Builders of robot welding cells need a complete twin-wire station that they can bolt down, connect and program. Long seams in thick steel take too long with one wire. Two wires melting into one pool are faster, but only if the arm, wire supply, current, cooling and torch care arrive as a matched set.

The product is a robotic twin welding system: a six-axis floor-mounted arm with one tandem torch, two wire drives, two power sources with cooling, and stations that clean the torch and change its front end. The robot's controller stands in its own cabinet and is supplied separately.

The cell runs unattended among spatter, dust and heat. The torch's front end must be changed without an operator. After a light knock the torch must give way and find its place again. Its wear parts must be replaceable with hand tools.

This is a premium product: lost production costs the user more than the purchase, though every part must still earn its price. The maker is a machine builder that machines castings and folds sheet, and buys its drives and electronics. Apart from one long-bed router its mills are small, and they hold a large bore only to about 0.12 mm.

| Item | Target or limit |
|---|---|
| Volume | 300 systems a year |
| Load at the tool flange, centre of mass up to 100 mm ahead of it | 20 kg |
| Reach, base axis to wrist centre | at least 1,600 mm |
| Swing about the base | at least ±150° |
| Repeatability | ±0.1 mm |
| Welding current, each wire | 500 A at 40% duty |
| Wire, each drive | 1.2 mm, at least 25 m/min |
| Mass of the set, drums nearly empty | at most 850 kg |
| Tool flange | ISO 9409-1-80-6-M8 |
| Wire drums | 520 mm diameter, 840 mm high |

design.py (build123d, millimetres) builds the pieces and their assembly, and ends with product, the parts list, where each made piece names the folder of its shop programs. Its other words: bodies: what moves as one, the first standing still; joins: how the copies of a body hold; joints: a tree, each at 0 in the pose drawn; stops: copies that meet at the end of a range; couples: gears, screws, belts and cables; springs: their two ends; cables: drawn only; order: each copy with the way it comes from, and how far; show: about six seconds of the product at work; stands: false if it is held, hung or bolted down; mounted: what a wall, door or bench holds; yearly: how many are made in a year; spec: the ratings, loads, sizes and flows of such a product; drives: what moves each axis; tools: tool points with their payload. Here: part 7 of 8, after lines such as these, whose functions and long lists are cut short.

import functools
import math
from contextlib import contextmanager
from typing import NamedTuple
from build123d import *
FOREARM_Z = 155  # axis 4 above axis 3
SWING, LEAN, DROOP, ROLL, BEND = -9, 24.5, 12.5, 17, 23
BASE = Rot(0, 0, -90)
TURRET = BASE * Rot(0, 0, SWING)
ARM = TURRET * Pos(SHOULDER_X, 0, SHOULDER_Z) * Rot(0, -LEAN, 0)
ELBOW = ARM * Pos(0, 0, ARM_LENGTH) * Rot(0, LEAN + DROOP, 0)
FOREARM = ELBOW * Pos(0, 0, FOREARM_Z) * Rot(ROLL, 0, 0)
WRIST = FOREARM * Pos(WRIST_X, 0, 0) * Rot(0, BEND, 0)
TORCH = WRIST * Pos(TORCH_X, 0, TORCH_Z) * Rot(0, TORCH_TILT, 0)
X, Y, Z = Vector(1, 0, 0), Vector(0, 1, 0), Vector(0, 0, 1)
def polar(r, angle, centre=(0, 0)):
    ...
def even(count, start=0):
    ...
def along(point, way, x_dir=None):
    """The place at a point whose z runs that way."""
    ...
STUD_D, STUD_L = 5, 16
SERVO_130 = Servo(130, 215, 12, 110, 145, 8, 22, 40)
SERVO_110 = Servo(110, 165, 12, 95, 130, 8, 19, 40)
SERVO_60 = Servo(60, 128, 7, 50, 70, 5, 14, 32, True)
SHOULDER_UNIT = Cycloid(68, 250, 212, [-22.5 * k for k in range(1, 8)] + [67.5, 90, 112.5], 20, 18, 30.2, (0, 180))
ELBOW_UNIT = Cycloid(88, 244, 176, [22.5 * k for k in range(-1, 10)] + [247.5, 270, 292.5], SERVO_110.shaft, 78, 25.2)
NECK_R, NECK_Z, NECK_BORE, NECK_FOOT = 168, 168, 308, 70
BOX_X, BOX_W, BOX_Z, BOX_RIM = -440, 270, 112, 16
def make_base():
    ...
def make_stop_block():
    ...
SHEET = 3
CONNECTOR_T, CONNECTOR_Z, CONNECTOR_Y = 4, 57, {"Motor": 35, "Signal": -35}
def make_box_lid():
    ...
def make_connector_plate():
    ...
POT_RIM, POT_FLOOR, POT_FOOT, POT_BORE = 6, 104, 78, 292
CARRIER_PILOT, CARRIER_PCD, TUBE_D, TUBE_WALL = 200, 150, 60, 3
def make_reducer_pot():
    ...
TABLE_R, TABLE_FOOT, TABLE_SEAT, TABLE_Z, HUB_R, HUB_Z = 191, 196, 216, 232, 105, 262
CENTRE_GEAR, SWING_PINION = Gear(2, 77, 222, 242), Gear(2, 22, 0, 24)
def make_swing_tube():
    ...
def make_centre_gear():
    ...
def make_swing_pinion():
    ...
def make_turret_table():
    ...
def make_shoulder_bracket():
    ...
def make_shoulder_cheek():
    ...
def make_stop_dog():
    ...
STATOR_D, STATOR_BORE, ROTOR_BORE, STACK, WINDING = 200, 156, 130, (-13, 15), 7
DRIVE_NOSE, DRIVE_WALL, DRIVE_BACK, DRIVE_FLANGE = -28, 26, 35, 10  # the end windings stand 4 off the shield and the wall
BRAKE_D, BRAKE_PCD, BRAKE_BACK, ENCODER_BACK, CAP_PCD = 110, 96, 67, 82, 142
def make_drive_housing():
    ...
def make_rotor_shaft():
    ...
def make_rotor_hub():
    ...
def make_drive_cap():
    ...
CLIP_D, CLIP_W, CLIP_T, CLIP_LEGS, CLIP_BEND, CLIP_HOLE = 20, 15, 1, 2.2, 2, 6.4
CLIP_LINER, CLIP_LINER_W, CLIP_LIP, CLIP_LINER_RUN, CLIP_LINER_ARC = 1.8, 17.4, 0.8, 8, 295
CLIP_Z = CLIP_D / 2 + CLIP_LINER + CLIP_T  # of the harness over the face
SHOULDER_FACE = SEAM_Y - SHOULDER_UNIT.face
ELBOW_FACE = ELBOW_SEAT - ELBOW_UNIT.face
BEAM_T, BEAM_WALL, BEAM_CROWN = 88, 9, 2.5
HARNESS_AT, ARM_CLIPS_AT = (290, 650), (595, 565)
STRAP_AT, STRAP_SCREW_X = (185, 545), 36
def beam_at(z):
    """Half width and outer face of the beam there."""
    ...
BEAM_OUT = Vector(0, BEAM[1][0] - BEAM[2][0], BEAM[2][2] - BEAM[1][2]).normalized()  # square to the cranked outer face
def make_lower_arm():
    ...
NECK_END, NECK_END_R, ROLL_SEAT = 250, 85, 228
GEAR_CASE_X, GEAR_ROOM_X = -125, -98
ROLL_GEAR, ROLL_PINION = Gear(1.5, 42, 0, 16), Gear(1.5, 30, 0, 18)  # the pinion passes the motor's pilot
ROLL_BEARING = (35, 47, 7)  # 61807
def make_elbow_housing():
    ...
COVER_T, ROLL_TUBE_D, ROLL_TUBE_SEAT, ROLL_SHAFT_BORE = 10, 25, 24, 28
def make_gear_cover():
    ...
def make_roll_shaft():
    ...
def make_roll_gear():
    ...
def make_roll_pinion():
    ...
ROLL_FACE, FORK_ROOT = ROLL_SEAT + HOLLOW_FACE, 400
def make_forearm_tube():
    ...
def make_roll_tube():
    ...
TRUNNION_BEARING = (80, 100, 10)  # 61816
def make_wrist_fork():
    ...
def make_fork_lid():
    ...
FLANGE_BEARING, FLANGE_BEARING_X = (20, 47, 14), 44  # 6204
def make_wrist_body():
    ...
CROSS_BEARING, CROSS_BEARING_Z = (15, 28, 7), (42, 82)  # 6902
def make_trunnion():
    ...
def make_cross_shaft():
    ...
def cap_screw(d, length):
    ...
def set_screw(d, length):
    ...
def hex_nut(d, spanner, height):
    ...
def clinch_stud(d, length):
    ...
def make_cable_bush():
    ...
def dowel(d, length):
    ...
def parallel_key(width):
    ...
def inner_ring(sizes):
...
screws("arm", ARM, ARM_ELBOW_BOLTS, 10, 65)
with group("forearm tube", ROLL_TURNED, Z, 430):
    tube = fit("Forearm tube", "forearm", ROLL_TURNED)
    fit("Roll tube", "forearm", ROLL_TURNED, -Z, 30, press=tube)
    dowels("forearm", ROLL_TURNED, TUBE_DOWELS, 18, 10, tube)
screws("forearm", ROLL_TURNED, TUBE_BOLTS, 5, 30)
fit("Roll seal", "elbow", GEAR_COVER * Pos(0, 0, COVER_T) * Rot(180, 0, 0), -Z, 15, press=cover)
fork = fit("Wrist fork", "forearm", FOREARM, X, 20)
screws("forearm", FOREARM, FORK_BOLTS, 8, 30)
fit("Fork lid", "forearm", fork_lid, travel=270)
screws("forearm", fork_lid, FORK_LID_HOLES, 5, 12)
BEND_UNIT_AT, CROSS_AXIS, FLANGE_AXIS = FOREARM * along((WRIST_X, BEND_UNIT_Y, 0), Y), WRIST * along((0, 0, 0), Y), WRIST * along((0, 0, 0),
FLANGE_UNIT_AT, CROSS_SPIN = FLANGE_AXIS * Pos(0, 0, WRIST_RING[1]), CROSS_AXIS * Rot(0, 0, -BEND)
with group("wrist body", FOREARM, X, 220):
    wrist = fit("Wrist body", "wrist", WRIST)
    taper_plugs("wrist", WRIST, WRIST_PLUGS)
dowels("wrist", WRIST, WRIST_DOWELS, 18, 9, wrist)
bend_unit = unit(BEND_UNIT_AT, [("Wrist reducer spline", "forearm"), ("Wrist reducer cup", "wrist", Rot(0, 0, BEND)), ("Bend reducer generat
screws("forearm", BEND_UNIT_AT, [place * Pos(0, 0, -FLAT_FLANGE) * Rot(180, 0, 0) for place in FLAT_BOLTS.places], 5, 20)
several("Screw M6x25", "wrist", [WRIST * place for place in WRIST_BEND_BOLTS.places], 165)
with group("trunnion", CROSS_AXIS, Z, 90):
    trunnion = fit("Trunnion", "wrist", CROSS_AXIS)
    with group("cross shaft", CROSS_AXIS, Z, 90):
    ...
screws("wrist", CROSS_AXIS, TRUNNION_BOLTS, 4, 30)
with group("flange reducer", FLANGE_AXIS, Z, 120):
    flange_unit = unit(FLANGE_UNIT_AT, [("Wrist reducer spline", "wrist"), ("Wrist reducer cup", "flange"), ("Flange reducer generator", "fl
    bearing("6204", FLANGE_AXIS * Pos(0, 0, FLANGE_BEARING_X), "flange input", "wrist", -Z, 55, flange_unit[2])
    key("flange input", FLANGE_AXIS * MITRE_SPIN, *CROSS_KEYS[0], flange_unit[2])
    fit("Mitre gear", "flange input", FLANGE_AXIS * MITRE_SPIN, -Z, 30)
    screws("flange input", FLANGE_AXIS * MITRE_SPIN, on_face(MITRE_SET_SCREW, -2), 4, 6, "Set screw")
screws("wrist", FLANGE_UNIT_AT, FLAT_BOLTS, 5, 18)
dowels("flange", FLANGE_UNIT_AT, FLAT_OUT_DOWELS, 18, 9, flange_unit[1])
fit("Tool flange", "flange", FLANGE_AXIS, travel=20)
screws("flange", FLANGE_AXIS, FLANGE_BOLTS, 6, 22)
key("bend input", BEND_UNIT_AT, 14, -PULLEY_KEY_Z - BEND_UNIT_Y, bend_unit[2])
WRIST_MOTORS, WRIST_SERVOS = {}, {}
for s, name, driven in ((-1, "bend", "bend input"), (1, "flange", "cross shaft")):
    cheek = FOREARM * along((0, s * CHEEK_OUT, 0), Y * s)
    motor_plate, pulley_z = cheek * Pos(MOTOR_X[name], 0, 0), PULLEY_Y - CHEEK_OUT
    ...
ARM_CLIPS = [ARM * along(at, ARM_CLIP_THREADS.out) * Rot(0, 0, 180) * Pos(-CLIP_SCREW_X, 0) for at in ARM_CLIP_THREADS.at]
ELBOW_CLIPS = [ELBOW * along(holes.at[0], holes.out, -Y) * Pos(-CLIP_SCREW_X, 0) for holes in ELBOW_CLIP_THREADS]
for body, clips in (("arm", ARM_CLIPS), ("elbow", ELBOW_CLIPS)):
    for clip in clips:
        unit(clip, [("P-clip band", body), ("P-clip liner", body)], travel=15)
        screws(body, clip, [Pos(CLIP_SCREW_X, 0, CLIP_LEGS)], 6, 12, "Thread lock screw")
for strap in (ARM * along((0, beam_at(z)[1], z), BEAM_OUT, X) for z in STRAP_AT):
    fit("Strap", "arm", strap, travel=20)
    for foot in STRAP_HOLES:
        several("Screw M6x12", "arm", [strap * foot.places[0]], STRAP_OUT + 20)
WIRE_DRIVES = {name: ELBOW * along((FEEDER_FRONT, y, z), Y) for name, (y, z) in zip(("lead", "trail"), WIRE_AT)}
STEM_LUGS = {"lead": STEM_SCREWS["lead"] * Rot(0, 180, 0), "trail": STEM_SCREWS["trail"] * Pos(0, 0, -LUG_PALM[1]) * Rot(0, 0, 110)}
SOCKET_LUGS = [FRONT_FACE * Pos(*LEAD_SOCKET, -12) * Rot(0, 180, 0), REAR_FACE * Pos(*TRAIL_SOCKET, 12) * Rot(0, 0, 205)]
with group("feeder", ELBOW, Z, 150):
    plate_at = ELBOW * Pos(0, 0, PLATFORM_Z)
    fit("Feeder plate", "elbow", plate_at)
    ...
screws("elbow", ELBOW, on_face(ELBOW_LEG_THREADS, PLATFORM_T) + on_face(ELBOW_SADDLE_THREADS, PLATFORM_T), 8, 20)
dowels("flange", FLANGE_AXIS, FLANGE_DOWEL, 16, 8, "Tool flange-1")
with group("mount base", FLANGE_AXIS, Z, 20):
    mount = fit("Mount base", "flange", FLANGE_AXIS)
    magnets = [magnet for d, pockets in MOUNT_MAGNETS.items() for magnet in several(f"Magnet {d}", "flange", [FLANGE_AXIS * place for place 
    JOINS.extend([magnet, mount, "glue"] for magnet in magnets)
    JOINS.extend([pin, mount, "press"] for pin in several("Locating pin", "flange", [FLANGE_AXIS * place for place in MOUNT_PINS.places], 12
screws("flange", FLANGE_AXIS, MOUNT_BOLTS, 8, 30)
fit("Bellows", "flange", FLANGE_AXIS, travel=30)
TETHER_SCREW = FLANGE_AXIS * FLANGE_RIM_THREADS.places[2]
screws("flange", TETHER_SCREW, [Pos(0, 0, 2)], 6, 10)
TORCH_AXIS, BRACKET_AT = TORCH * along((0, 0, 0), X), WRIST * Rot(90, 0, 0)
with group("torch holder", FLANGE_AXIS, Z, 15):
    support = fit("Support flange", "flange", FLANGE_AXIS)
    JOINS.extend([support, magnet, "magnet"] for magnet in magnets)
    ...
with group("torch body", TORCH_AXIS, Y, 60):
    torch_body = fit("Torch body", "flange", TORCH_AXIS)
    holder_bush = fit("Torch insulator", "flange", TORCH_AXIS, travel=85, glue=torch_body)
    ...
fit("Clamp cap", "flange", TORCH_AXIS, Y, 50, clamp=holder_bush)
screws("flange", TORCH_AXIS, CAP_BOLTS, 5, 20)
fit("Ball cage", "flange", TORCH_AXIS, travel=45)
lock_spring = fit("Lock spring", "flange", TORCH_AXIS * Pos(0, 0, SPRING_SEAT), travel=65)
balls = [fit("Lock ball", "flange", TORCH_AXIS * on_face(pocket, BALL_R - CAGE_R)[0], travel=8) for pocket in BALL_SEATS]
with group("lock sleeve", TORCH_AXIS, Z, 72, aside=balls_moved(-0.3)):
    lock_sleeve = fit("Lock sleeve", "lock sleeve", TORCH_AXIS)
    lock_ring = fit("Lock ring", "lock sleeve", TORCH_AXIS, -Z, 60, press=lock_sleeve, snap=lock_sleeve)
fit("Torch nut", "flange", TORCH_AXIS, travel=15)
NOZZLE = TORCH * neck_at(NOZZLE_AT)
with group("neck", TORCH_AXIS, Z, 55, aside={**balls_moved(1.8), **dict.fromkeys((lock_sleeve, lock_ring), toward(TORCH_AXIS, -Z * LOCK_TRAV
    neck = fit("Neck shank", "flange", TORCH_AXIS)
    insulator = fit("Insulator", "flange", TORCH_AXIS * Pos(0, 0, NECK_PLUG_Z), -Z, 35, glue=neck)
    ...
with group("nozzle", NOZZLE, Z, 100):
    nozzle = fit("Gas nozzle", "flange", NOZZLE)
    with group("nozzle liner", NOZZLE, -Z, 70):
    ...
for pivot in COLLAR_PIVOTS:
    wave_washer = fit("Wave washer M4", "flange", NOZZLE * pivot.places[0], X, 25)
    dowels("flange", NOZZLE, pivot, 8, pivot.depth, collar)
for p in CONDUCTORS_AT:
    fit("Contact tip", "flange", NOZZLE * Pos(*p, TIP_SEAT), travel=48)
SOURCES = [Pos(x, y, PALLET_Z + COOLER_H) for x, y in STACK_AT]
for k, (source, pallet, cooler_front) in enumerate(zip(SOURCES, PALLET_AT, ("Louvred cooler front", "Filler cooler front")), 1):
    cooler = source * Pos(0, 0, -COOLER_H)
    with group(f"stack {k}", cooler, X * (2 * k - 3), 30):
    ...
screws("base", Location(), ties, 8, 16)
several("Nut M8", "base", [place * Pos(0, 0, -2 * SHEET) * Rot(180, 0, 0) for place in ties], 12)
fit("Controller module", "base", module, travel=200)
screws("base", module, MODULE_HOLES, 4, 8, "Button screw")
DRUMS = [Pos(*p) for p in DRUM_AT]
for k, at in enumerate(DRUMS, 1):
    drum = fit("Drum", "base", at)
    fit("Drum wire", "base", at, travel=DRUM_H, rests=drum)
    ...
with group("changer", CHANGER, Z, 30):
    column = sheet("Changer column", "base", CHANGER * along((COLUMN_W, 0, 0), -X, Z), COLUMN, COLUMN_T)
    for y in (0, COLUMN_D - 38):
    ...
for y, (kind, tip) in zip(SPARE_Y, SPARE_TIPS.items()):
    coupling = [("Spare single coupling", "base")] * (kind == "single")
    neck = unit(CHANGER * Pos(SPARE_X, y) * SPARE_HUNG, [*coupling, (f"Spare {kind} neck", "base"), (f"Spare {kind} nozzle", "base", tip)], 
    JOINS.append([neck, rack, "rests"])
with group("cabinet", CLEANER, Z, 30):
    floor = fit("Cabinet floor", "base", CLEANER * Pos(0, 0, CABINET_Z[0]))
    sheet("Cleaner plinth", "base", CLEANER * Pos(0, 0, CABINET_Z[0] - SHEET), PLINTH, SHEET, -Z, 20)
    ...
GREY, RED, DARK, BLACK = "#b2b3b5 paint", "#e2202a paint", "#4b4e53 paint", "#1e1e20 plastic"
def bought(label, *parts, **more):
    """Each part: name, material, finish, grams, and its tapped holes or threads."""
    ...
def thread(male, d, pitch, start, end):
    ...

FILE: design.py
bought("bellows ring 97 x 22", ("Bellows", "rubber", "black rubber", 22))
bought("plunger switch M8 x 1, two break contacts, 24 V", ("Collision switch", "stainless steel", BLACK, 12, thread(True, 8, 1, 0, -7)))
bought("contact tip M8 for 1.2 mm wire, hexagon 8, CuCrZr", ("Contact tip", "copper", "copper", 16, thread(True, 8, 1.25, 0, -TIP_THREAD)))
bought("louvred contact band for a 10 mm pin, 500 A, silver-plated", ("Contact band", "beryllium copper", "nickel", 1.5), flexible=True)
bought(f"stainless tube {LINER_SLEEVE} x 0.5, {PIN_FLOOR - CONTACT_Z[0]} long", ("Liner sleeve", "stainless steel 304", "steel", 1.5))
bought(f"press-in shut-off cartridge {STOP_D} x {STOP_L}, opened by a 5 mm tube, for coolant or gas to 6 bar", ("Flow stop", "stainless steel 304", "steel", 4.5))
bought("alumina tube, bore {}, outside {}, {} long".format(*SPATTER_GUARD), ("Spatter guard", "alumina ceramic", "white plastic", 9))
bought("worm drive hose clamp DIN 3017, 40 to 60 x 9", ("Cuff clamp", "stainless steel", "blackened steel", 22))
P_CLIP = f"long-tab P-clip {CLIP_D} x {CLIP_W}, steel with rubber lining, for an M6 screw"
bought(P_CLIP, ("P-clip band", "steel", "zinc steel", 13.7))
bought(P_CLIP, ("P-clip liner", "rubber", "black rubber", 2.8), flexible=True)
bought("inverter module 400 V, 500 A at 40%, with transformer, choke, fan, thermal cut-out and fused 24 V supply", ("Inverter", "aluminium, ferrite and copper", "#2a2a2c anodised aluminium", 24000))
bought("radiator 2000 W with two fans, 24 V", ("Cooling set", "aluminium and PP", BLACK, 4500))
bought("coolant tank 6 l with pump 24 V, 3 l/min at 4 bar, and flow switch", ("Tank set", "PE and brass", "#f0f0f0 plastic", 5500, FILLER_THREAD))
bought("filler cap M20", ("Filler cap", "PP", BLACK, 40, thread(True, FILLER_THREAD.d, FILLER_THREAD.lead, 0, -18)))
bought("7 inch touch panel 24 V with dial", ("Touch panel", "PC", "#9a9ea3 plastic", 700), ("Screen", "glass", "#e8eef2 plastic", 200), ("Dial", "PA6", BLACK, 30))
bought("socket panel with main switch and circuit breaker 400 V, 35 A, and current socket", ("Socket panel", "PC-ABS", "#3a3c40 plastic", 600))
bought("arc synchronising module 24 V with fieldbus interface", ("Controller module", "steel", DARK, 1500))
bought("fibre drum for welding wire, 520 x 840", ("Drum", "fibreboard", "#1c2a4d paint", 8500), prop=True)
bought("snap-on drum lid 520 with outlet and four brass inserts M6", ("Drum lid", "PP", "#8f96ad plastic", 1500, *LID_THREADS))
bought("coil of 1.2 mm steel welding wire", ("Drum wire", "steel", "copper", 25000), prop=True)
bought("clamping knob 60, M6 x 12", ("Clamping knob", "PA6", BLACK, 45, thread(True, 6, 1, 0, -12)))
bought(
    "unreeling wire feeder 24 V, 30 m/min",
    ("Unreeler", "PC-ABS", "#45474c plastic", 5200, REEL_THREADS, REEL_OUTLET_THREAD, REEL_KNOB_THREAD), ("Unreeler knob", "PA6 and steel", BLACK, 20, thread(True, 6, 1, -REEL_CAP, -REEL_CAP - 10)),
    ("Unreeler cap", "PC-ABS", "#e2202a plastic", 200), ("Unreeler outlet", "aluminium", "aluminium", 80, thread(True, 16, 2, -REEL_CAP, -REEL_CAP - 12)),
)
bought("magnetic torch cleaner 230 V, 180 W, with fused, earthed inlet", ("Magnetic cleaner", "steel", RED, 13000), ("Cleaner panel", "steel", "#2f3032 paint", 700), ("Cleaner display", "PC", "#d5dbe6 plastic", 100))
bought("pneumatic nozzle reamer with brush and 16 bar purge", ("Reamer", "steel", "#5d6168 paint", 12000), ("Brush hood", "PC-ABS", "#e2202a plastic", 600))
bought("canister of parting agent, 10 l", ("Canister", "HDPE", "#f0f0f0 plastic", 9000))
bought("weld-on steel piano hinge 25 x 0.8, 300 long", ("Wall leaf", "steel", DARK, 33), ("Door leaf", "steel", RED, 27))
bought("pneumatic rack with four forks for torch necks, with wire bin", ("Neck rack", "aluminium", "aluminium", 19000, RACK_THREADS, RACK_HOOD_THREADS))
for d, pitch, grams in ((12, 1, 2.7), (20, 1.5, 6.3), (25, 1.5, 9.7), (32, 1.5, 14), (63, 1.5, 38)):
    bought(f"brass lock nut M{d} x {pitch}", (f"Lock nut M{d}", "brass", "nickel", grams, thread(False, d, pitch, 0, 4)))
bought("spare twin torch neck with changer coupling", ("Spare twin neck", "copper and steel", BLACK, 1400), ("Spare twin nozzle", "brass", "brass", 200))
bought("spare single torch neck with changer coupling", ("Spare single coupling", "copper and steel", BLACK, 550), ("Spare single neck", "copper and steel", "chrome", 250), ("Spare single nozzle", "brass", "brass", 200))

JOINTS, COUPLES = [], []


def hinge(name, on, frame, at=(0, 0, 0), axis=Z, moves=None, **more):
    JOINTS.append({"name": name, "type": "hinge", "on": on, "moves": moves or name, "at": point(frame, *at), "axis": toward(frame, axis), **more})


def couple(follows, drive, between, **how):
    COUPLES.append({"follows": follows, "drive": drive, "between": between, **how})


def from_pose(low, high, pose):
    return [low - pose, high - pose]


hinge("swing", "base", BASE, (0, 0, NECK_Z), moves="turret", range=from_pose(-170, 170, SWING))
hinge("shoulder", "turret", ARM, (0, SHOULDER_FACE + 30, 0), Y, "arm", range=from_pose(-90, 155, -LEAN))
hinge("elbow", "arm", ELBOW, (0, ELBOW_FACE + 30, 0), Y, range=from_pose(-150, 80, LEAN + DROOP))
hinge("roll", "elbow", FOREARM, (ROLL_SEAT + 15, 0, 0), X, "forearm", range=from_pose(-150, 150, ROLL))
hinge("bend", "forearm", WRIST, axis=Y, moves="wrist", range=from_pose(-120, 120, BEND))
hinge("twist", "wrist", FLANGE_UNIT_AT, (0, 0, 15), moves="flange", range=[-210, 210])
for name, on, frame, z in (
    ("swing input", "turret", BASE, 190), ("swing rotor", "turret", SWING_MOTOR, 10), ("shoulder rotor", "turret", SHOULDER_DRIVE, 24), ("elbow rotor", "elbow", ELBOW_MOTOR, 10),
    ("roll input", "elbow", ROLL_AXIS, ROLL_SEAT - 30), ("roll rotor", "elbow", ROLL_MOTOR, 5), ("bend input", "forearm", BEND_UNIT_AT, -6), ("flange input", "wrist", FLANGE_AXIS, 51), ("cross shaft", "wrist", CROSS_AXIS, 65),
    *((f"{name} rotor", "forearm", frame, 5) for name, frame in WRIST_MOTORS.items()),
):
    hinge(name, on, frame, (0, 0, z))
couple("swing input", "swing", [swing_unit[3], swing_unit[2]], ratio=35, unit=True)
couple("swing rotor", "swing input", ["Swing pinion-1", "Centre gear-1"], ratio=-CENTRE_GEAR.teeth / SWING_PINION.teeth)
couple("shoulder rotor", "shoulder", [shoulder_input, shoulder_carrier], ratio=171, unit=True)
couple("elbow rotor", "elbow", [elbow_input, elbow_carrier], ratio=-141, unit=True)
couple("roll input", "roll", [roll_unit[2], roll_unit[1]], ratio=-80, unit=True)
couple("roll rotor", "roll input", ["Roll pinion-1", "Roll gear-1"], ratio=ROLL_GEAR.teeth / ROLL_PINION.teeth)
couple("bend input", "bend", [bend_unit[2], bend_unit[1]], ratio=-80, unit=True)
couple("bend rotor", "bend input", ["Pulley-2", "Pulley-1"], belt="Bend belt-1")
couple("flange input", "twist", [flange_unit[2], flange_unit[1]], ratio=-80, unit=True)
couple("cross shaft", "flange input", ["Mitre gear-1", "Mitre gear-2"], ratio=-1)
couple("flange rotor", "cross shaft", ["Pulley-4", "Pulley-3"], belt="Flange belt-1")
DRIVES = [
    {"joint": joint, "by": by, "rated": rated, "peak": peak, "speed": speed, "brake": True, **({"with": "bend"} if joint == "twist" else {})}
    for joint, by, rated, peak, speed in (
        ("swing", [swing_stator, swing_rotor], 820, 2400, 180), ("shoulder", ["Shoulder stator-1", "Shoulder magnets-1"], 1900, 4500, 150), ("elbow", [elbow_stator, elbow_rotor], 570, 1700, 190),
        ("roll", [roll_stator, roll_rotor], 95, 250, 300), ("bend", WRIST_SERVOS["bend"], 70, 190, 360), ("twist", WRIST_SERVOS["flange"], 68, 190, 360),
    )
]
SPRINGS, STOPS = [], []
for n, (name, drive) in enumerate(WIRE_DRIVES.items(), 1):
    hinge(f"{name} pinion", "elbow", drive, (PINION_X, PINION_Y, FEED_MOTOR_Y + 5))
    DRIVES.append({"joint": f"{name} pinion", "by": [f"Feed motor-{n}", f"Feed motor shaft-{n}"], "rated": 1.1, "peak": 3, "speed": 2700, "brake": False})
    for k, (x, pivot, spring, s) in enumerate(zip(ROLLS_X, PIVOTS_X, SPRINGS_X, LEVER_WAYS), 1):
        lever, lower, upper = f"{name} lever {k}", f"{name} feed roll {k}", f"{name} pressure roll {k}"
        hinge(lever, "elbow", drive, (pivot, -ROLL_Y, LEVER_MIDDLE), Z * -s, range=[0, 2])
        STOPS.append({"joint": lever, "at": 0, "between": [BODIES[lever][0], f"Drive plate-{n}"]})
        SPRINGS.append({"copy": f"Pressure spring-{len(SPRINGS) + 1}", **{end: [body, point(drive, spring, LEVER_TOP - up, LEVER_MIDDLE)] for end, body, up in (("from", lever, 0), ("to", "elbow", SPRING_FITTED))}})
        hinge(lower, "elbow", drive, (x, ROLL_Y, 4))
        hinge(upper, lever, drive, (x, -ROLL_Y, 4))
        couple(lower, f"{name} pinion", [BODIES[lower][0], f"Feed pinion-{n}"], ratio=-FEED_PINION.teeth / FEED_ROLL.teeth)
        couple(upper, lower, [BODIES[upper][0], BODIES[lower][0]], ratio=-1)
JOINTS.append({"name": "neck lock", "type": "slide", "on": "flange", "moves": "lock sleeve", "at": point(TORCH_AXIS, 0, 0, RING_Z[0] + 2), "axis": toward(TORCH_AXIS, -Z), "range": [0, LOCK_TRAVEL]})
SPRINGS.append({"copy": lock_spring, "from": ["flange", point(TORCH_AXIS, 0, 0, SPRING_SEAT)], "to": ["lock sleeve", point(TORCH_AXIS, 0, 0, RING_Z[0])]})
hinge("nozzle lever", "flange", NOZZLE, (HOOK_PIVOT[0], HOOK_HALF - HOOK_T / 2, HOOK_PIVOT[1]), -Y, range=[0, HOOK_OPENS], holds_by=[wave_washer, hook])
STOPS += [{"joint": "neck lock", "at": 0, "between": [lock_ring, balls[0]]}, {"joint": "neck lock", "at": LOCK_TRAVEL, "between": [lock_sleeve, "Clamp cap-1"]}, {"joint": "nozzle lever", "at": 0, "between": [hook, nozzle]}]
hinge("door", "base", DOOR_HINGE, (0, 0, HINGE_L / 2), -Z, range=[0, DOOR_OPENS], holds_by=[door, door_magnet])
JOINTS.append({"name": "drawer", "type": "slide", "on": "base", "moves": "drawer", "at": point(CLEANER, sum(DRAWER_X) / 2, DRAWER_DEPTH / 2, DRAWER_FLOOR), "axis": toward(CLEANER, -Y), "range": [0, DRAWER_DEPTH], "comes_out": True})
STOPS += [{"joint": "door", "at": 0, "between": [door, door_magnet]}, {"joint": "drawer", "at": 0, "between": [drawer, "Cabinet front-1"]}]

FRAMES = {"base": BASE, "turret": TURRET, "arm": ARM, "elbow": ELBOW, "forearm": FOREARM, "wrist": WRIST, "flange": WRIST}
CABLES = []


def way(body, *points, frame=None):
    return [(body, Vector(point(FRAMES[body] if frame is None else frame, *p))) for p in points]


def on_floor(*points):
    return way("base", *points, frame=Location())


def heading(body, at, run, frame=None):
    """A point with the direction in which the cable runs through it."""
    frame = FRAMES[body] if frame is None else frame
    return [(body, Vector(point(frame, *at)), Vector(toward(frame, Vector(run))).normalized())]


def cable(d, *ways, finish="black rubber"):
    points = [p for part in ways for p in part]
    heads = [((b[1] - a[1]).normalized()) for a, b in zip(points, points[1:])]
    CABLES.append({"d": d, "finish": finish, "through": [[body, tuple(round(v, 2) for v in p), tuple(round(v, 3) for v in (run[0] if run else a + b).normalized())] for (body, p, *run), a, b in zip(points, [heads[0], *heads], [*heads, heads[-1]])]})


def into_servo(body, size, frame):
    return way(body, *(servo_socket(size, 0, out) for out in (22, 0)), frame=frame)


def encoder_lead(body, size, frame):
    """The branch of a motor's cable to its second socket."""
    over = (Vector(servo_socket(size, 0, 26)) + Vector(servo_socket(size, 1, 26))) / 2
    cable(4, way(body, servo_socket(size, 0, 22), over, servo_socket(size, 1, 14), servo_socket(size, 1, 0), frame=frame))


def through_base(k):
    """From the base's connectors under the deck and up the swing tube; six lie side by side round the seventh."""
    (x, y), lane, z = (polar(15, 60 * k), 12 * k - 30, 30) if k < 6 else ((0, 0), 0, 18)
    return way("base", (-290, lane, z + 10), (-250, lane, z + 9), (-200, lane, z + 4), (-70, lane, z), (x, y, POT_FOOT - 2), (x, y, 170)) + way("turret", (x, y, HUB_Z + 4))


def at_connector(name, k):
    return way("base", *((BOX_X + x, 12 * (k // 3) - 6 - CONNECTOR_Y[name], CONNECTOR_Z + 14 * (k % 3 - 1)) for x in (8, 50)))


def up_axis_1(k):
    cable(5, through_base(k)[:1], at_connector("Signal", k)[::-1])  # its branch for brake and encoder
    return at_connector("Motor", k) + through_base(k)


def through_clips(body, clips, run):
    return [p for clip, s in zip(clips, (-1, 1)) for p in heading(body, Z * CLIP_Z + run * s * CLIP_LINER_W / 2, run, clip)]


# The service loop for the travel of axis 3: the five cables hang free in a braided sleeve, 800 long, from the arm's clips to the elbow's
HARNESS_D = 21  # over the sleeve, which the clips squeeze
LAY_R, LAY_START, LAY_TWIST = 6.4, 126, 12  # the ring of cables in it: radius, angle of the first, twist from point to point
ELBOW_LOOP = through_clips("arm", ARM_CLIPS, -Y) + heading("arm", (-40, -100, 460), (-7, 3, -7)) + heading("arm", (-130, -65, 420), (-10, 3, 0)) + through_clips("elbow", ELBOW_CLIPS, Y)
WINDOW_TURN_Z, WINDOW_TURN_R = HARNESS_AT[1] - 15, 37  # the harness rises in the arm, and turns out through the window and down to its clips

WINDOW_TURN = ARM * along((0, beam_at(WINDOW_TURN_Z)[1] + BEAM_T, WINDOW_TURN_Z), X, -BEAM_OUT) * Pos(CLIP_Z - WINDOW_TURN_R, 0)
OUT_OF_WINDOW = [p for a in range(180, -1, -45) for p in heading("arm", polar(WINDOW_TURN_R, a), polar(1, a - 90), WINDOW_TURN)]


def round_elbow(k):
    """One of the five, which lie in a slowly twisting ring."""
    across, lane = Vector(toward(ARM, X)), []
    for n, (body, at, run) in enumerate(OUT_OF_WINDOW + ELBOW_LOOP):
        u, v = polar(LAY_R, even(5, LAY_START - n * LAY_TWIST)[k])
        across = (across - run * across.dot(run)).normalized()
        lane.append((body, at + across * u + run.cross(across) * v, run))
    return lane


def up_lower_arm(k):
    x = 7 * k - 12
    inner = lambda z, out, back=0: (x + back, beam_at(z)[1] + BEAM_T + out, z)
    slack = way("turret", *((u, y + x, z) for u, y, z in ((-10, 0, 400), (-30, 0, 590), (-130, -5, 655), (-230, -15, 560), (-200, -40, 435), (-110, -52, 450), (-45, -58, 580))))  # a loop for the travel of axis 2
    return slack + way("arm", inner(250, 30, -40), inner(290, -4), inner(350, -42), inner(500, -55)) + round_elbow(k)


def along_axis_4(y):
    into_tube = heading("elbow", (y - 180, -15, 115), (0, 1, 5)) + heading("elbow", (y / 2 - 166, y - 6, 146), (3, 1, 3)) + heading("elbow", (GEAR_CASE_X - 15, y, FOREARM_Z), X)
    return into_tube + way("forearm", (60, y, 0), (ROLL_FACE + 30, y, 0), (FORK_ROOT - 10, y, 15), (450, y, 43))


# Electrics. The controller stands in a cabinet of its own, with the stop button; its two cables end at the motor and the signal connector of the base.
#   560 V link, 25 A, from the controller's six servo amplifiers: motor 1 (7 A, 21 A peak), motor 2 (10 A, 26 A), motor 3 (4.5 A, 14 A), motors 4 to 6 (1.5 A, 4.5 A).
#   The motor connector has nine 40 A contacts for motors 1 to 3 and nine of 10 A for motors 4 to 6; the signal connector has 24 contacts for the encoders, 12 for the brakes and 4 for the collision switch.
#   24 V, 5 A, from the controller's brake relays: six spring-applied brakes.   5 V, 1.5 A: six absolute encoders, backed at 3.6 V by the battery board, whose lead is spliced to their six battery pairs behind the signal connector.
#   Each axis has one hybrid cable for motor, earth, brake and encoder, which branches at both ends. The earth stud lies beside the connectors.
#   400 V, 35 A, by the fixed cord of each source, which is wired to the user's isolator: earth stud, main switch with circuit breaker, inverter; from it fused 24 V to the touch panel, and by the rear sockets to cooler, unreeler and twin controller.
#   Welding current, 2 x 500 A, from the two sources: bundle, current socket, strap of 70 mm2, stem clamp, torch socket, hose pack, conductor, contact tip; the work returns plug into the socket panels.
#   24 V, 8 A, and the data bus from the left source, in its bundle, to the feeder board: two feed motors (3 A each), which are insulated from their drives, and the gas valve.
#   24 V, 0.1 A, from the controller's two stop inputs: four cores by the signal connector, the arm, the feeder's rear and front socket and the hose pack to the collision switch's two break contacts.
#   The stop circuit inhibits both arcs, stops the axes with their motors (category 1), then removes torque and applies the holding brakes.
#   If power fails, the amplifiers' relays short the motors through braking resistors as the brakes fall in.
#   Gas: inlet of the left source, left bundle, coupling, valve, coupling, hose pack, neck, nozzle.   Coolant, in one circuit: tank and pump (right case), left bundle, feeder, hose pack, coolant tube, nozzle jacket, return tube, back past the feeder, radiator (left case), tank.
#   The cleaner's three-core 230 V cord and the reamer's control lead and air hose run down behind their cabinet to the user's supplies; the changer has a socket. Gas cylinder, air supply, work leads and the guard round the cell are the user's, and are left out
cable(10, up_axis_1(2), way("turret", (-40, -2, 330), (-130, 20, 420), (-150, 130, 450), (-150, 200, 420)), into_servo("turret", SERVO_130, SWING_MOTOR))
cable(10, up_axis_1(1), way("turret", (6, 2, 400), (0, 20, 520), (15, 95, 545), (60, 118, 500)), way("turret", (-115, 0, BRAKE_BACK - 4), frame=SHOULDER_DRIVE))
cable(8, way("turret", (-115, 0, BRAKE_BACK - 4), (-91, 0, DRIVE_BACK + 14), (-89, 0, DRIVE_BACK + 2), (-89, 0, STACK[1] + WINDING), frame=SHOULDER_DRIVE))
cable(4, way("turret", *((x, 0, BRAKE_BACK - 5.5) for x in (-115, -BRAKE_D / 2)), frame=SHOULDER_DRIVE))
cable(3, way("turret", *((x, 0, BRAKE_BACK + z) for x, z in ((-115, -2), (-62, -1.6), (-56.5, -0.5), (-50, 2.6), (-25, 3))), frame=SHOULDER_DRIVE))
for motor in (("turret", SERVO_130, SWING_MOTOR), ("elbow", SERVO_110, ELBOW_MOTOR * Rot(0, 0, 180)), ("elbow", SERVO_60, ROLL_MOTOR), *(("forearm", SERVO_60, frame) for frame in WRIST_MOTORS.values())):
    encoder_lead(*motor)
cable(HARNESS_D, ELBOW_LOOP, finish="#333436 fabric")
cable(8, up_axis_1(0), up_lower_arm(0), way("elbow", (-155, 5, 95), (-160, 60, 95), (-165, 115, 45), (-125, 145, 5)), into_servo("elbow", SERVO_110, ELBOW_MOTOR * Rot(0, 0, 180)))
cable(7, up_axis_1(3), up_lower_arm(1), way("elbow", (-175, -5, 95), (-200, 40, 105), (-220, 100, 110), (-220, 125, 155), (-220, 115, 180)), into_servo("elbow", SERVO_60, ROLL_MOTOR))
cable(7, up_axis_1(4), up_lower_arm(2), along_axis_4(-4), way("forearm", (495, -9, 46), (532, -3, 46)), into_servo("forearm", SERVO_60, WRIST_MOTORS["bend"]))
cable(7, up_axis_1(5), up_lower_arm(3), along_axis_4(4), way("forearm", (480, 3, 44), (506, 1, 44)), into_servo("forearm", SERVO_60, WRIST_MOTORS["flange"]))
cable(5, at_connector("Signal", 6), through_base(6), up_lower_arm(4), way("elbow", (-155, -30, 190), (-115, 10, 290), (-60, 25, 400), *((FEEDER_REAR - x, *STOP_SOCKET) for x in (80, 26))))  # the collision switch's four cores
cable(4, way("base", (-35, -2, 6), (-35, -2, 22), frame=BATTERY_BOARD_AT), way("base", *((BOX_X + x, -CONNECTOR_Y["Signal"], CONNECTOR_Z + 24) for x in (30, 8))))
BUNDLE_Z = PLATFORM_Z + PLATE_T + (BUNDLE_D - BUNDLE_SQUEEZE) / 2  # in its clamp
# The slack for the travel of axis 1: from their glands to the lower strap the bundles are free, and slide on floor and deck.
# They lie side by side in a loop behind the cleaner, which pays out as the turret draws them round
SLACK_START, SLACK_R = (60, 1720), 210
SLACK_TURNS = [(0, -90), (60, 145), (0, -235), (280, 45)]  # a straight run, then a turn to the left


def from_gland(source, lane, *landing):
    """Straight out of the source, in a quarter circle downward, and along the back of the pallet to the floor."""
    straight = way("base", *((BUNDLE_AT[0], STACK_DEPTH + y, BUNDLE_AT[1]) for y in (-70, 0, 50)), frame=source)
    (x, y, z), back = straight[-1][1], SLACK_START[1] + lane
    bow = [p for a in range(90, -1, -30) for p in heading("base", (x, *polar(back - y, a, (y, z + y - back))), (0, *polar(1, a - 90)), Location())]
    return straight[:-1] + bow + [p for (u, v), run in zip(landing, (X - Z, 6 * X - Z)) for p in heading("base", (u, back, v), run, Location())]


def slack_loop(lane):
    place, points = Pos(*SLACK_START, BUNDLE_D / 2), []
    for run, turn in SLACK_TURNS:
        steps, pivot = math.ceil(abs(turn) / 30), Pos(0, math.copysign(SLACK_R, turn))
        for move in ([Pos(run, 0)] if run else []) + [pivot * Rot(0, 0, turn / steps) * pivot.inverse()] * steps:
            place *= move
            points += heading("base", (0, lane, 0), X, place)
    return points


for source, x, landing, floor, deck, low, over in zip(
    SOURCES, (29, -29), ([(-430, 150), (SLACK_START[0], 45)], [(-55, 95), (SLACK_START[0], 35)]), ((175, 630, 90), (-25, 615, 85)),
    ((-420, 25, 168), (-425, -110, 155)), ([(45, -225, 190), (150, -235, 265), (214, -215, 440)], [(-55, -270, 180), (90, -235, 300), (135, -215, 400)]),
    ([(-110, -262, 130), (-105, -245, 255), (20, -215, 330), (190, -185, 348), (CLAMP_X - 160, CLAMP_Y - 57, 340), (CLAMP_X - 60, CLAMP_Y - 12, 331), *((CLAMP_X + x, CLAMP_Y, BUNDLE_Z) for x in (-5, 25))], [(-175, -245, 150), (-175, -205, 280), (-100, -120, 345), (-20, -10, 372), (FEEDER_REAR - 50, *TRAIL_SOCKET)]),
):
    beside_arm = way("arm", *((x, beam_at(z)[1] - 38, z) for z in STRAP_AT), (x - 8, -290, 780))
    cable(BUNDLE_D, from_gland(source, x, *landing), slack_loop(x), on_floor(floor), way("base", deck), way("turret", *low), beside_arm, way("elbow", *over))
cable(14, way("elbow", *((FEEDER_REAR - x, *TRAIL_SOCKET) for x in (55, 20))))
for k, (y, z) in enumerate(MEDIA_SOCKETS[:2]):
    cable(8, way("elbow", (CLAMP_X + 20, CLAMP_Y + 8, 322 + 8 * k), (492, -60, 312 + 8 * k), (482, 25, 296 + 8 * k), (445, 85 - 6 * k, 318 + 6 * k), (400, 112 - 9 * k, 380), (FEEDER_FRONT + 60, y + 15, z), (FEEDER_FRONT + 20, y, z)), finish="#5d6c8c plastic")
for k, (y, z) in zip((1, 4), (LEAD_SOCKET, DATA_SOCKETS[0])):
    cable(14 if k == 1 else 9, way("elbow", (CLAMP_X + 20, CLAMP_Y + 4 * k - 4, 325 + 5 * k), (520 + 6 * k, -50 + 8 * k, 330 + 9 * k), (460, y - 15, z - 5), (FEEDER_FRONT + 60, y, z), (FEEDER_FRONT + 20, y, z)))
# The hose pack bows out to the right of the arm. Its branches are 830 and 805 long between plug and cuff: enough for the wrist to bend down to 120, to roll by 150 and to twist by 180 either way.
# No hose pack folds back toward its feeder: the controller holds the bend at 55 upward while a torch is on
TORCH_END = way("flange", (-64, 0, 6), (CUFF_Z[0], 0, 0), (CUFF_END, 0, 0), frame=TORCH)
SLEEVE_END = way("elbow", (935, -87, 356), (940, -54, 303))
LEAD_BOW = [(519, -55, 482), (580, -107, 461), (637, -161, 434), (706, -206, 423), (785, -225, 434), (863, -202, 435), (919, -148, 408)]
TRAIL_BOW = [(501, -79, 374), (557, -102, 367), (599, -146, 356), (636, -193, 343), (688, -225, 340), (747, -237, 353), (802, -227, 377), (850, -194, 395), (891, -148, 393), (920, -101, 367)]
for at, bow, on in zip(WIRE_AT, (LEAD_BOW, TRAIL_BOW), (SLEEVE_END + TORCH_END, SLEEVE_END[1:])):
    cable(HOSE_PACK_D, way("elbow", *((FEEDER_FRONT + x, *at) for x in (130, 145)), *bow), on, finish="#333436 fabric")
for y, z in MEDIA_SOCKETS[2:] + DATA_SOCKETS[1:]:
    cable(HOSE_D, way("elbow", (FEEDER_FRONT + 20, y, z), (FEEDER_FRONT + 90, y - 5, z + 5), (520, 25, 510), (650, -55, 490), (770, -135, 462), LEAD_BOW[-2]))
cable(HOSE_D, way("elbow", (CLAMP_X + 20, CLAMP_Y - 4, 325), (560, -100, 314), (680, -108, 320), (790, -140, 348), TRAIL_BOW[-3]))  # coolant return
INSIDE = FEEDER_FRONT - 12  # where the sockets end


def from_lug(place):
    return way("elbow", *((x, 0, LUG_BARREL[1] / 2) for x in (LUG_L, LUG_L + 6)), frame=place)


cable(STRAP_D, from_lug(SOCKET_LUGS[0]), way("elbow", (284, 4, 359.5), (284, -16, 372.5), (284, -29.5, 392)), from_lug(STEM_LUGS["lead"])[::-1])
cable(STRAP_D, from_lug(SOCKET_LUGS[1]), way("elbow", (122, -58, 343), (133, -84, 340), (153, -106, 345), (180, -119, 355), (210, -120, 365)), from_lug(STEM_LUGS["trail"])[::-1])
VALVE_PORTS = [(FEEDER_REAR + SHEET + 16, VALVE_AT[0] + s * 30, VALVE_AT[1]) for s in (-1, 1)]
cable(8, way("elbow", (INSIDE, *MEDIA_SOCKETS[0]), (250, 36, 398), (160, 30, 392), (124, 34, 386), VALVE_PORTS[0]))
cable(8, way("elbow", VALVE_PORTS[1], (122, 136, 390), (165, 142, 445), (235, 138, 505), (268, 104, 519), (INSIDE, *MEDIA_SOCKETS[2])))
cable(8, way("elbow", (INSIDE, *MEDIA_SOCKETS[1]), (266, 62, 408), (254, 80, 450), (256, 124, 502), (272, 130, 519), (INSIDE, *MEDIA_SOCKETS[3])))
for at, d, end in ((CONDUCTORS_AT, STRAP_D, CONTACT_Z[0]), (PORTS_AT, HOSE_D, TAIL_Z[0])):  # current; coolant and gas
    for p in at:
        cable(d, way("flange", (*p, CUFF_END), (*p, end), frame=TORCH_AXIS))
# The wire conduits, 3.7 and 3.3 m long, bow backward over their drums and give the arm its reach
for drum, (y, z), arc in zip(DRUMS, WIRE_AT, ([(65, 2485, 1930), (65, 2580, 2115), (125, 2385, 2175), (135, 1820, 2115), (120, 1060, 1990), (45, 380, 1845)], [(680, 1980, 1845), (770, 2095, 2060), (755, 1930, 2155), (535, 1370, 2050), (220, 660, 1840)])):
    cable(10, way("base", (REEL_X, 0, BRIDGE_Z + REEL_H + 60), (REEL_X, 0, BRIDGE_Z + REEL_H + 300), frame=drum), on_floor(*arc), way("elbow", (FEEDER_REAR - 130, y, z + 12), (FEEDER_REAR - 50, y, z), (FEEDER_REAR - 14, y, z)))
    cable(1.2, way("base", (-200, 0, 72), (0, 0, DRUM_H - 100), (0, 0, DRUM_H + 20), *((REEL_X, 0, BRIDGE_Z + z) for z in (-60, -25, 20, REEL_H + 60)), frame=drum), finish="copper")
for drive, s in zip(WIRE_DRIVES.values(), (-1, 1)):
    cable(1.2, way("elbow", (FEEDER_REAR - FEEDER_FRONT - 14, 0, 0), (150, 0, 0), frame=drive), finish="copper")
    cable(4, way("flange", *(neck_at(along_neck, s * TIP_Y).position for along_neck in (14, *range(197, 333, 15), NOZZLE_AT + 40)), frame=TORCH), finish="steel")  # the wire's liner
    cable(1.2, way("flange", (s * TIP_Y, 0, 40), (s * TIP_Y, 0, 112), frame=NOZZLE), finish="steel")
    cable(5, way("elbow", *((PINION_X, PINION_Y, FEED_MOTOR_Y + z) for z in (114, 124)), frame=drive), way("elbow", (20 * s, -20, 50), (20 * s, -25, 10), frame=FEEDER_BOARD_PLACE))
cable(7, way("elbow", (INSIDE, *DATA_SOCKETS[0]), (FEEDER_FRONT - 45, *DATA_SOCKETS[0])), way("elbow", (18, 26, 50), (18, 26, 8), frame=FEEDER_BOARD_PLACE))  # supply and bus
cable(5, way("elbow", (INSIDE, *DATA_SOCKETS[1]), (262, 105, 480), (220, 98, 478), (180, 72, 462), (148, 32, 443), *((FEEDER_REAR + x, *STOP_SOCKET) for x in (28, 12))))  # the collision switch's four cores pass the board by
cable(4, way("elbow", (FEEDER_REAR + 18, VALVE_AT[0], VALVE_AT[1] + 46), (FEEDER_REAR + 40, 75, 462)), way("elbow", (-38, 0, 24), (-38, 0, 8), frame=FEEDER_BOARD_PLACE))
cable(3, way("flange", (SUPPORT_FACE + 16.5, -SWITCH_PLUG, SWITCH_Y), (236, -52, 0), (205, -80, 30), (178, -68, 80), (162, -46, 128), (152, -20, 152)), finish="white plastic")  # four cores: out and back for each channel
cable(2, way("flange", (0, 4, 1), (2, 14, 4), frame=TETHER_SCREW), way("flange", (200, 56, 66), (222, 30, 62), (226, 0, 60), (222, -20, 66)), finish="steel")  # a wire rope catches the torch if it breaks away
REAR_SOCKETS = {name: [(x, STACK_DEPTH + y, z) for y in (70, 28)] for name, (x, z) in {**SOURCE_SOCKETS, "supply": COOLER_SOCKET}.items()}
for source, drum, (u, v), trail in zip(SOURCES, DRUMS, CONTROLLER_LEADS, ([(-250, 2400, 8), (-480, 1900, 8)], [(400, 2030, 8), (100, 1800, 8)])):
    behind = lambda panel, x, y: way("base", (x, y, -30), (x, y, 0), frame=source * panel)
    inside = lambda *points: way("base", *points, frame=source)
    mains, board_z = [(MAINS_AT[0], STACK_DEPTH - y, MAINS_AT[1]) for y in (20, 60)], MODULE_FOOT[5] + 162
    cable(MAINS_D, inside(mains[0], *((MAINS_AT[0], STACK_DEPTH + y, MAINS_AT[1]) for y in (0, 70)), (-78, 790, 150), (-78, 850, -200), (-60, 950, -350), (30, 1250, -350)))
    cable(12, inside(*mains, (-118, 440, 290), (-112, 200, 305), (-85, 90, 290)), behind(SOCKET_PANEL, -85, 40))
    cable(4, inside(mains[0], (-62, 562, 245), (-10, 570, 180), (14, 572, 60), (*TRAY_EARTH.at[0], STUD_L)), finish="green plastic")
    cable(12, inside((-35, 122, board_z), (-35, 118, 225)), behind(SOCKET_PANEL, -65, 40))
    cable(14, inside((60, 500, 230), (80, 400, 240), (110, 200, 280), (95, 90, 285)), behind(SOCKET_PANEL, 88, 40))  # work return
    cable(6, inside((35, 122, board_z), (35, 110, 290)), behind(PANEL, 20, 45))
    for x, z in SOURCE_SOCKETS.values():
        cable(6, inside((x, STACK_DEPTH - 10, z), (x, STACK_DEPTH - 60, z - 10), (0.6 * x, 410, 240), (0.6 * x, 385, board_z)))
    in_cooler = lambda *points: way("base", *points, frame=source * Pos(0, 0, -COOLER_H))
    cable(7, inside(*REAR_SOCKETS["cooler"][::-1], (0, 700, 250), (10, 700, 0)), in_cooler(*REAR_SOCKETS["supply"]))
    cable(7, in_cooler(*((COOLER_SOCKET[0], STACK_DEPTH - y, COOLER_SOCKET[1]) for y in (10, 60)), *([(70, 380, 150), (70, 350, 110)] if source is SOURCES[1] else [(20, 400, 150), (-30, 385, 130)])))
    out, z = -STACK_HALF - SIDE_T - CONTROLLER_OUT + v, CONTROLLER_MIDDLE[1] - u
    cable(10, way("base", *((out, y, z) for y in (CONTROLLER_Y[0] + 180, CONTROLLER_Y[1] - 20, CONTROLLER_Y[1] + 15)), (out + 6, 600, z - 120), (-90, 690, z - 230), frame=SOURCES[0]), inside((-55, 730, 50), (-50, 715, 300), *REAR_SOCKETS["bus"]))
    down_the_drum = way("base", *((REEL_X - x, 0, BRIDGE_Z + REEL_CAP + z) for x, z in ((136, 150), (160, 135), (162, 50))), (REEL_X - 155, 120, BRIDGE_Z - 10), (REEL_X - 60, DRUM_R + 20, DRUM_RIM), (-40, DRUM_R + 30, 60), frame=drum)
    cable(12, down_the_drum, on_floor(*trail), inside((-40, 820, -280), (-100, 725, 150), (-105, 712, 310), *REAR_SOCKETS["unreeler"]))


def cooler_hose(k, port, *start):
    """From inside a cooler's case out through a bush in its rear panel."""
    return way("base", *start, *((HOSES_AT[port][0], STACK_DEPTH + y, HOSES_AT[port][1]) for y in (-40, 0, 50)), frame=SOURCES[k] * Pos(0, 0, -COOLER_H))


cable(8, cooler_hose(1, 1, (70, 400, 60), (71, 470, 64)), way("base", (420, 730, -130), (200, 790, 20), (85, 900, 105), frame=SOURCES[0]), finish="blue plastic")  # pump to bundle
cable(8, cooler_hose(0, 0, (-80, 465, 170), (-20, 490, 110)), way("base", (48, 720, -70), (56, 900, 110), frame=SOURCES[0]), finish="red plastic")  # bundle to radiator
cable(8, cooler_hose(0, 1, (-80, 470, 35), (30, 490, 45)), way("base", (250, 715, -200), frame=SOURCES[0]), cooler_hose(1, 0, (-40, 260, 165), (-20, 420, 110))[::-1])  # radiator to tank
cable(8, way("base", *((GAS_INLET[0], STACK_DEPTH - y, GAS_INLET[1]) for y in (10, 25)), (106, 545, 305), (88, 540, 275), (72, 555, 262), (68, 590, 260), frame=SOURCES[0]), finish="green plastic")  # gas inlet to bundle
cable(7, way("base", (CHANGER_SOCKET[0], COLUMN_T + 12, CHANGER_SOCKET[1]), (CHANGER_SOCKET[0], 55, 265), (60, 55, 410), (60, COLUMN_T + 14, 440), frame=CHANGER))
for (x, y, _, length), lane, finish in zip((COIL_INLET, *REAMER_INLETS), (40, 30, 20), ("black rubber", "black rubber", "blue plastic")):  # along the cabinet's back, clear of the bundles' loop
    down_the_back = ((u, CABINET_D + out, z) for u, out, z in ((x, -10, INLET_Z - 25), (x, 45, CABINET_Z[1] - 60), (x, lane, 150), (x + 35, lane, 40)))
    on_the_floor = [p for u in (x + 120, CABINET_W + 120) for p in heading("base", (u, CABINET_D + lane, 4), X, CLEANER)]
    cable(8, way("base", (x, y + length, INLET_Z), (x, y + length + 50, INLET_Z), *down_the_back, frame=CLEANER), on_the_floor, finish=finish)

if __name__ == "__main__":
    assembly = Compound(children=[
        AT["Base"][0] * make_base(),  # Base-1
        AT["Reducer pot"][0] * make_reducer_pot(),  # Reducer pot-1
        *[place * cap_screw(6, 16) for place in AT["Screw M6x16"]],  # Screw M6x16
        AT["Swing reducer carrier"][0] * make_swing_reducer_carrier(),  # Swing reducer carrier-1
        AT["Swing reducer discs"][0] * make_swing_reducer_discs(),  # Swing reducer discs-1
        AT["Swing reducer case"][0] * make_swing_reducer_case(),  # Swing reducer case-1
        AT["Swing reducer input"][0] * make_swing_reducer_input(),  # Swing reducer input-1
        *[place * make_swing_reducer_bearing() for place in AT["Swing reducer bearing"]],  # Swing reducer bearing
        AT["Centre gear"][0] * make_centre_gear(),  # Centre gear-1
        *[place * cap_screw(6, 20) for place in AT["Screw M6x20"]],  # Screw M6x20
        *[place * cap_screw(12, 40) for place in AT["Screw M12x40"]],  # Screw M12x40
        AT["Swing tube"][0] * make_swing_tube(),  # Swing tube-1
        *[place * make_grease_plug() for place in AT["Grease plug"]],  # Grease plug
        AT["Stop block"][0] * make_stop_block(),  # Stop block-1
        *[place * cap_screw(10, 20) for place in AT["Screw M10x20"]],  # Screw M10x20
        *[place * make_stop_buffer() for place in AT["Stop buffer"]],  # Stop buffer
        *[place * make_levelling_bolt() for place in AT["Levelling bolt"]],  # Levelling bolt
        *[place * cap_screw(10, 16) for place in AT["Screw M10x16"]],  # Screw M10x16
        AT["Connector plate"][0] * make_connector_plate(),  # Connector plate-1
        *[place * clinch_stud(5, 16) for place in AT["Stud M5x16"]],  # Stud M5x16
        *[place * hex_nut(5, 8, 4.7) for place in AT["Nut M5"]],  # Nut M5
        *[place * panel_socket(25, 32, 26) for place in AT["Harness socket"]],  # Harness socket
        *[place * hex_nut(25, 30, 4) for place in AT["Lock nut M25"]],  # Lock nut M25
        *[place * cap_screw(5, 12) for place in AT["Screw M5x12"]],  # Screw M5x12
        AT["Box lid"][0] * make_box_lid(),  # Box lid-1
        *[place * make_standoff() for place in AT["Standoff"]],  # Standoff
        *[place * cap_screw(3, 8) for place in AT["Screw M3x8"]],  # Screw M3x8
        AT["Battery board"][0] * make_battery_board(),  # Battery board-1
        *[place * cap_screw(3, 6) for place in AT["Screw M3x6"]],  # Screw M3x6
        AT["Turret table"][0] * make_turret_table(),  # Turret table-1
        *[place * dowel(10, 20) for place in AT["Dowel 10x20"]],  # Dowel 10x20
        AT["Shoulder bracket"][0] * make_shoulder_bracket(),  # Shoulder bracket-1
        *[place * cap_screw(16, 50) for place in AT["Screw M16x50"]],  # Screw M16x50
        AT["Stop dog"][0] * make_stop_dog(),  # Stop dog-1
        *[place * cap_screw(10, 30) for place in AT["Screw M10x30"]],  # Screw M10x30
        AT["Swing seal"][0] * shaft_seal(TUBE_D, 80, 8),  # Swing seal-1
        AT["Servo 130 case"][0] * servo_case(SERVO_130),  # Servo 130 case-1
        AT["Servo 130 stator"][0] * servo_stator(SERVO_130),  # Servo 130 stator-1
        AT["Servo 130 rotor"][0] * servo_rotor(SERVO_130),  # Servo 130 rotor-1
        AT["Servo 130 brake"][0] * servo_brake(SERVO_130),  # Servo 130 brake-1
        AT["Servo 130 encoder"][0] * servo_encoder(SERVO_130),  # Servo 130 encoder-1
        *[place * parallel_key(6) for place in AT["Key 6"]],  # Key 6
        AT["Swing pinion"][0] * make_swing_pinion(),  # Swing pinion-1
        *[place * cap_screw(8, 20) for place in AT["Screw M8x20"]],  # Screw M8x20
        AT["Shoulder reducer case"][0] * cycloid_case(SHOULDER_UNIT),  # Shoulder reducer case-1
        AT["Shoulder reducer bearing"][0] * cycloid_bearing(SHOULDER_UNIT),  # Shoulder reducer bearing-1
        AT["Shoulder reducer carrier"][0] * cycloid_carrier(SHOULDER_UNIT),  # Shoulder reducer carrier-1
        AT["Shoulder reducer discs"][0] * cycloid_discs(SHOULDER_UNIT),  # Shoulder reducer discs-1
        AT["Shoulder reducer input"][0] * cycloid_input(SHOULDER_UNIT),  # Shoulder reducer input-1
        *[place * o_ring(*CASE_O_RING) for place in AT["Reducer O-ring"]],  # Reducer O-ring
        *[place * cap_screw(8, 30) for place in AT["Screw M8x30"]],  # Screw M8x30
        AT["Drive housing"][0] * make_drive_housing(),  # Drive housing-1
        AT["Shoulder stator"][0] * make_shoulder_stator(),  # Shoulder stator-1
        AT["Rotor shaft"][0] * make_rotor_shaft(),  # Rotor shaft-1
        AT["Rotor hub"][0] * make_rotor_hub(),  # Rotor hub-1
        AT["Shoulder magnets"][0] * make_shoulder_magnets(),  # Shoulder magnets-1
        AT["Brake magnet"][0] * make_brake_magnet(),  # Brake magnet-1
        AT["Brake disc"][0] * make_brake_disc(),  # Brake disc-1
        *[place * cap_screw(5, 35) for place in AT["Screw M5x35"]],  # Screw M5x35
        AT["Shoulder encoder"][0] * make_shoulder_encoder(),  # Shoulder encoder-1
        *[place * cap_screw(3, 10) for place in AT["Screw M3x10"]],  # Screw M3x10
        AT["Drive cap"][0] * make_drive_cap(),  # Drive cap-1
        *[place * cap_screw(4, 12) for place in AT["Screw M4x12"]],  # Screw M4x12
        *[place * make_cable_bush() for place in AT["Cable bush"]],  # Cable bush
        AT["Shoulder cheek"][0] * make_shoulder_cheek(),  # Shoulder cheek-1
        *[place * cap_screw(8, 40) for place in AT["Screw M8x40"]],  # Screw M8x40
        AT["Lower arm"][0] * make_lower_arm(),  # Lower arm-1
        *[place * cap_screw(8, 12) for place in AT["Screw M8x12"]],  # Screw M8x12
        AT["Elbow housing"][0] * make_elbow_housing(),  # Elbow housing-1
        AT["Elbow reducer case"][0] * cycloid_case(ELBOW_UNIT),  # Elbow reducer case-1
        AT["Elbow reducer bearing"][0] * cycloid_bearing(ELBOW_UNIT),  # Elbow reducer bearing-1
        AT["Elbow reducer carrier"][0] * cycloid_carrier(ELBOW_UNIT),  # Elbow reducer carrier-1
        AT["Elbow reducer discs"][0] * cycloid_discs(ELBOW_UNIT),  # Elbow reducer discs-1
        AT["Elbow reducer input"][0] * cycloid_input(ELBOW_UNIT),  # Elbow reducer input-1
        AT["Servo 110 case"][0] * servo_case(SERVO_110),  # Servo 110 case-1
        AT["Servo 110 stator"][0] * servo_stator(SERVO_110),  # Servo 110 stator-1
        AT["Servo 110 rotor"][0] * servo_rotor(SERVO_110),  # Servo 110 rotor-1
        AT["Servo 110 brake"][0] * servo_brake(SERVO_110),  # Servo 110 brake-1
        AT["Servo 110 encoder"][0] * servo_encoder(SERVO_110),  # Servo 110 encoder-1
        *[place * cap_screw(8, 25) for place in AT["Screw M8x25"]],  # Screw M8x25
        AT["Roll reducer spline"][0] * make_roll_reducer_spline(),  # Roll reducer spline-1
        AT["Roll reducer cup"][0] * make_roll_reducer_cup(),  # Roll reducer cup-1
        AT["Roll reducer generator"][0] * make_roll_reducer_generator(),  # Roll reducer generator-1
        AT["Roll shaft"][0] * make_roll_shaft(),  # Roll shaft-1
        *[place * cap_screw(5, 20) for place in AT["Screw M5x20"]],  # Screw M5x20
        AT["Bearing 61807 inner ring"][0] * inner_ring(ROLL_BEARING),  # Bearing 61807 inner ring-1
        AT["Bearing 61807 outer ring"][0] * outer_ring(ROLL_BEARING),  # Bearing 61807 outer ring-1
        AT["Roll gear"][0] * make_roll_gear(),  # Roll gear-1
        *[place * dowel(5, 16) for place in AT["Dowel 5x16"]],  # Dowel 5x16
        AT["Gear cover"][0] * make_gear_cover(),  # Gear cover-1
        AT["Roll seal"][0] * shaft_seal(ROLL_TUBE_D, 38, 7),  # Roll seal-1
        *[place * servo_case(SERVO_60) for place in AT["Servo 60 case"]],  # Servo 60 case
        *[place * servo_stator(SERVO_60) for place in AT["Servo 60 stator"]],  # Servo 60 stator
        *[place * servo_rotor(SERVO_60) for place in AT["Servo 60 rotor"]],  # Servo 60 rotor
        *[place * servo_brake(SERVO_60) for place in AT["Servo 60 brake"]],  # Servo 60 brake
        *[place * servo_encoder(SERVO_60) for place in AT["Servo 60 encoder"]],  # Servo 60 encoder
        *[place * parallel_key(5) for place in AT["Key 5"]],  # Key 5
        AT["Roll pinion"][0] * make_roll_pinion(),  # Roll pinion-1
        *[place * cap_screw(5, 16) for place in AT["Screw M5x16"]],  # Screw M5x16
        *[place * cap_screw(10, 65) for place in AT["Screw M10x65"]],  # Screw M10x65
        AT["Forearm tube"][0] * make_forearm_tube(),  # Forearm tube-1
        AT["Roll tube"][0] * make_roll_tube(),  # Roll tube-1
        *[place * dowel(6, 18) for place in AT["Dowel 6x18"]],  # Dowel 6x18
        *[place * cap_screw(5, 30) for place in AT["Screw M5x30"]],  # Screw M5x30
        AT["Wrist fork"][0] * make_wrist_fork(),  # Wrist fork-1
        AT["Fork lid"][0] * make_fork_lid(),  # Fork lid-1
        AT["Wrist body"][0] * make_wrist_body(),  # Wrist body-1
        *[place * make_wrist_reducer_spline() for place in AT["Wrist reducer spline"]],  # Wrist reducer spline
        *[place * make_wrist_reducer_cup() for place in AT["Wrist reducer cup"]],  # Wrist reducer cup
        AT["Bend reducer generator"][0] * make_bend_reducer_generator(),  # Bend reducer generator-1
        *[place * cap_screw(6, 25) for place in AT["Screw M6x25"]],  # Screw M6x25
        AT["Trunnion"][0] * make_trunnion(),  # Trunnion-1
        AT["Cross shaft"][0] * make_cross_shaft(),  # Cross shaft-1
        *[place * inner_ring(CROSS_BEARING) for place in AT["Bearing 6902 inner ring"]],  # Bearing 6902 inner ring
        *[place * outer_ring(CROSS_BEARING) for place in AT["Bearing 6902 outer ring"]],  # Bearing 6902 outer ring
        AT["Bore circlip"][0] * circlip(23.4, 29.4, 1.2),  # Bore circlip-1
        *[place * make_mitre_gear() for place in AT["Mitre gear"]],  # Mitre gear
        *[place * set_screw(4, 6) for place in AT["Set screw M4x6"]],  # Set screw M4x6
        AT["Bearing 61816 inner ring"][0] * inner_ring(TRUNNION_BEARING),  # Bearing 61816 inner ring-1
        AT["Bearing 61816 outer ring"][0] * outer_ring(TRUNNION_BEARING),  # Bearing 61816 outer ring-1
        *[place * cap_screw(4, 30) for place in AT["Screw M4x30"]],  # Screw M4x30
        AT["Flange reducer generator"][0] * make_flange_reducer_generator(),  # Flange reducer generator-1
        AT["Bearing 6204 inner ring"][0] * inner_ring(FLANGE_BEARING),  # Bearing 6204 inner ring-1
        AT["Bearing 6204 outer ring"][0] * outer_ring(FLANGE_BEARING),  # Bearing 6204 outer ring-1
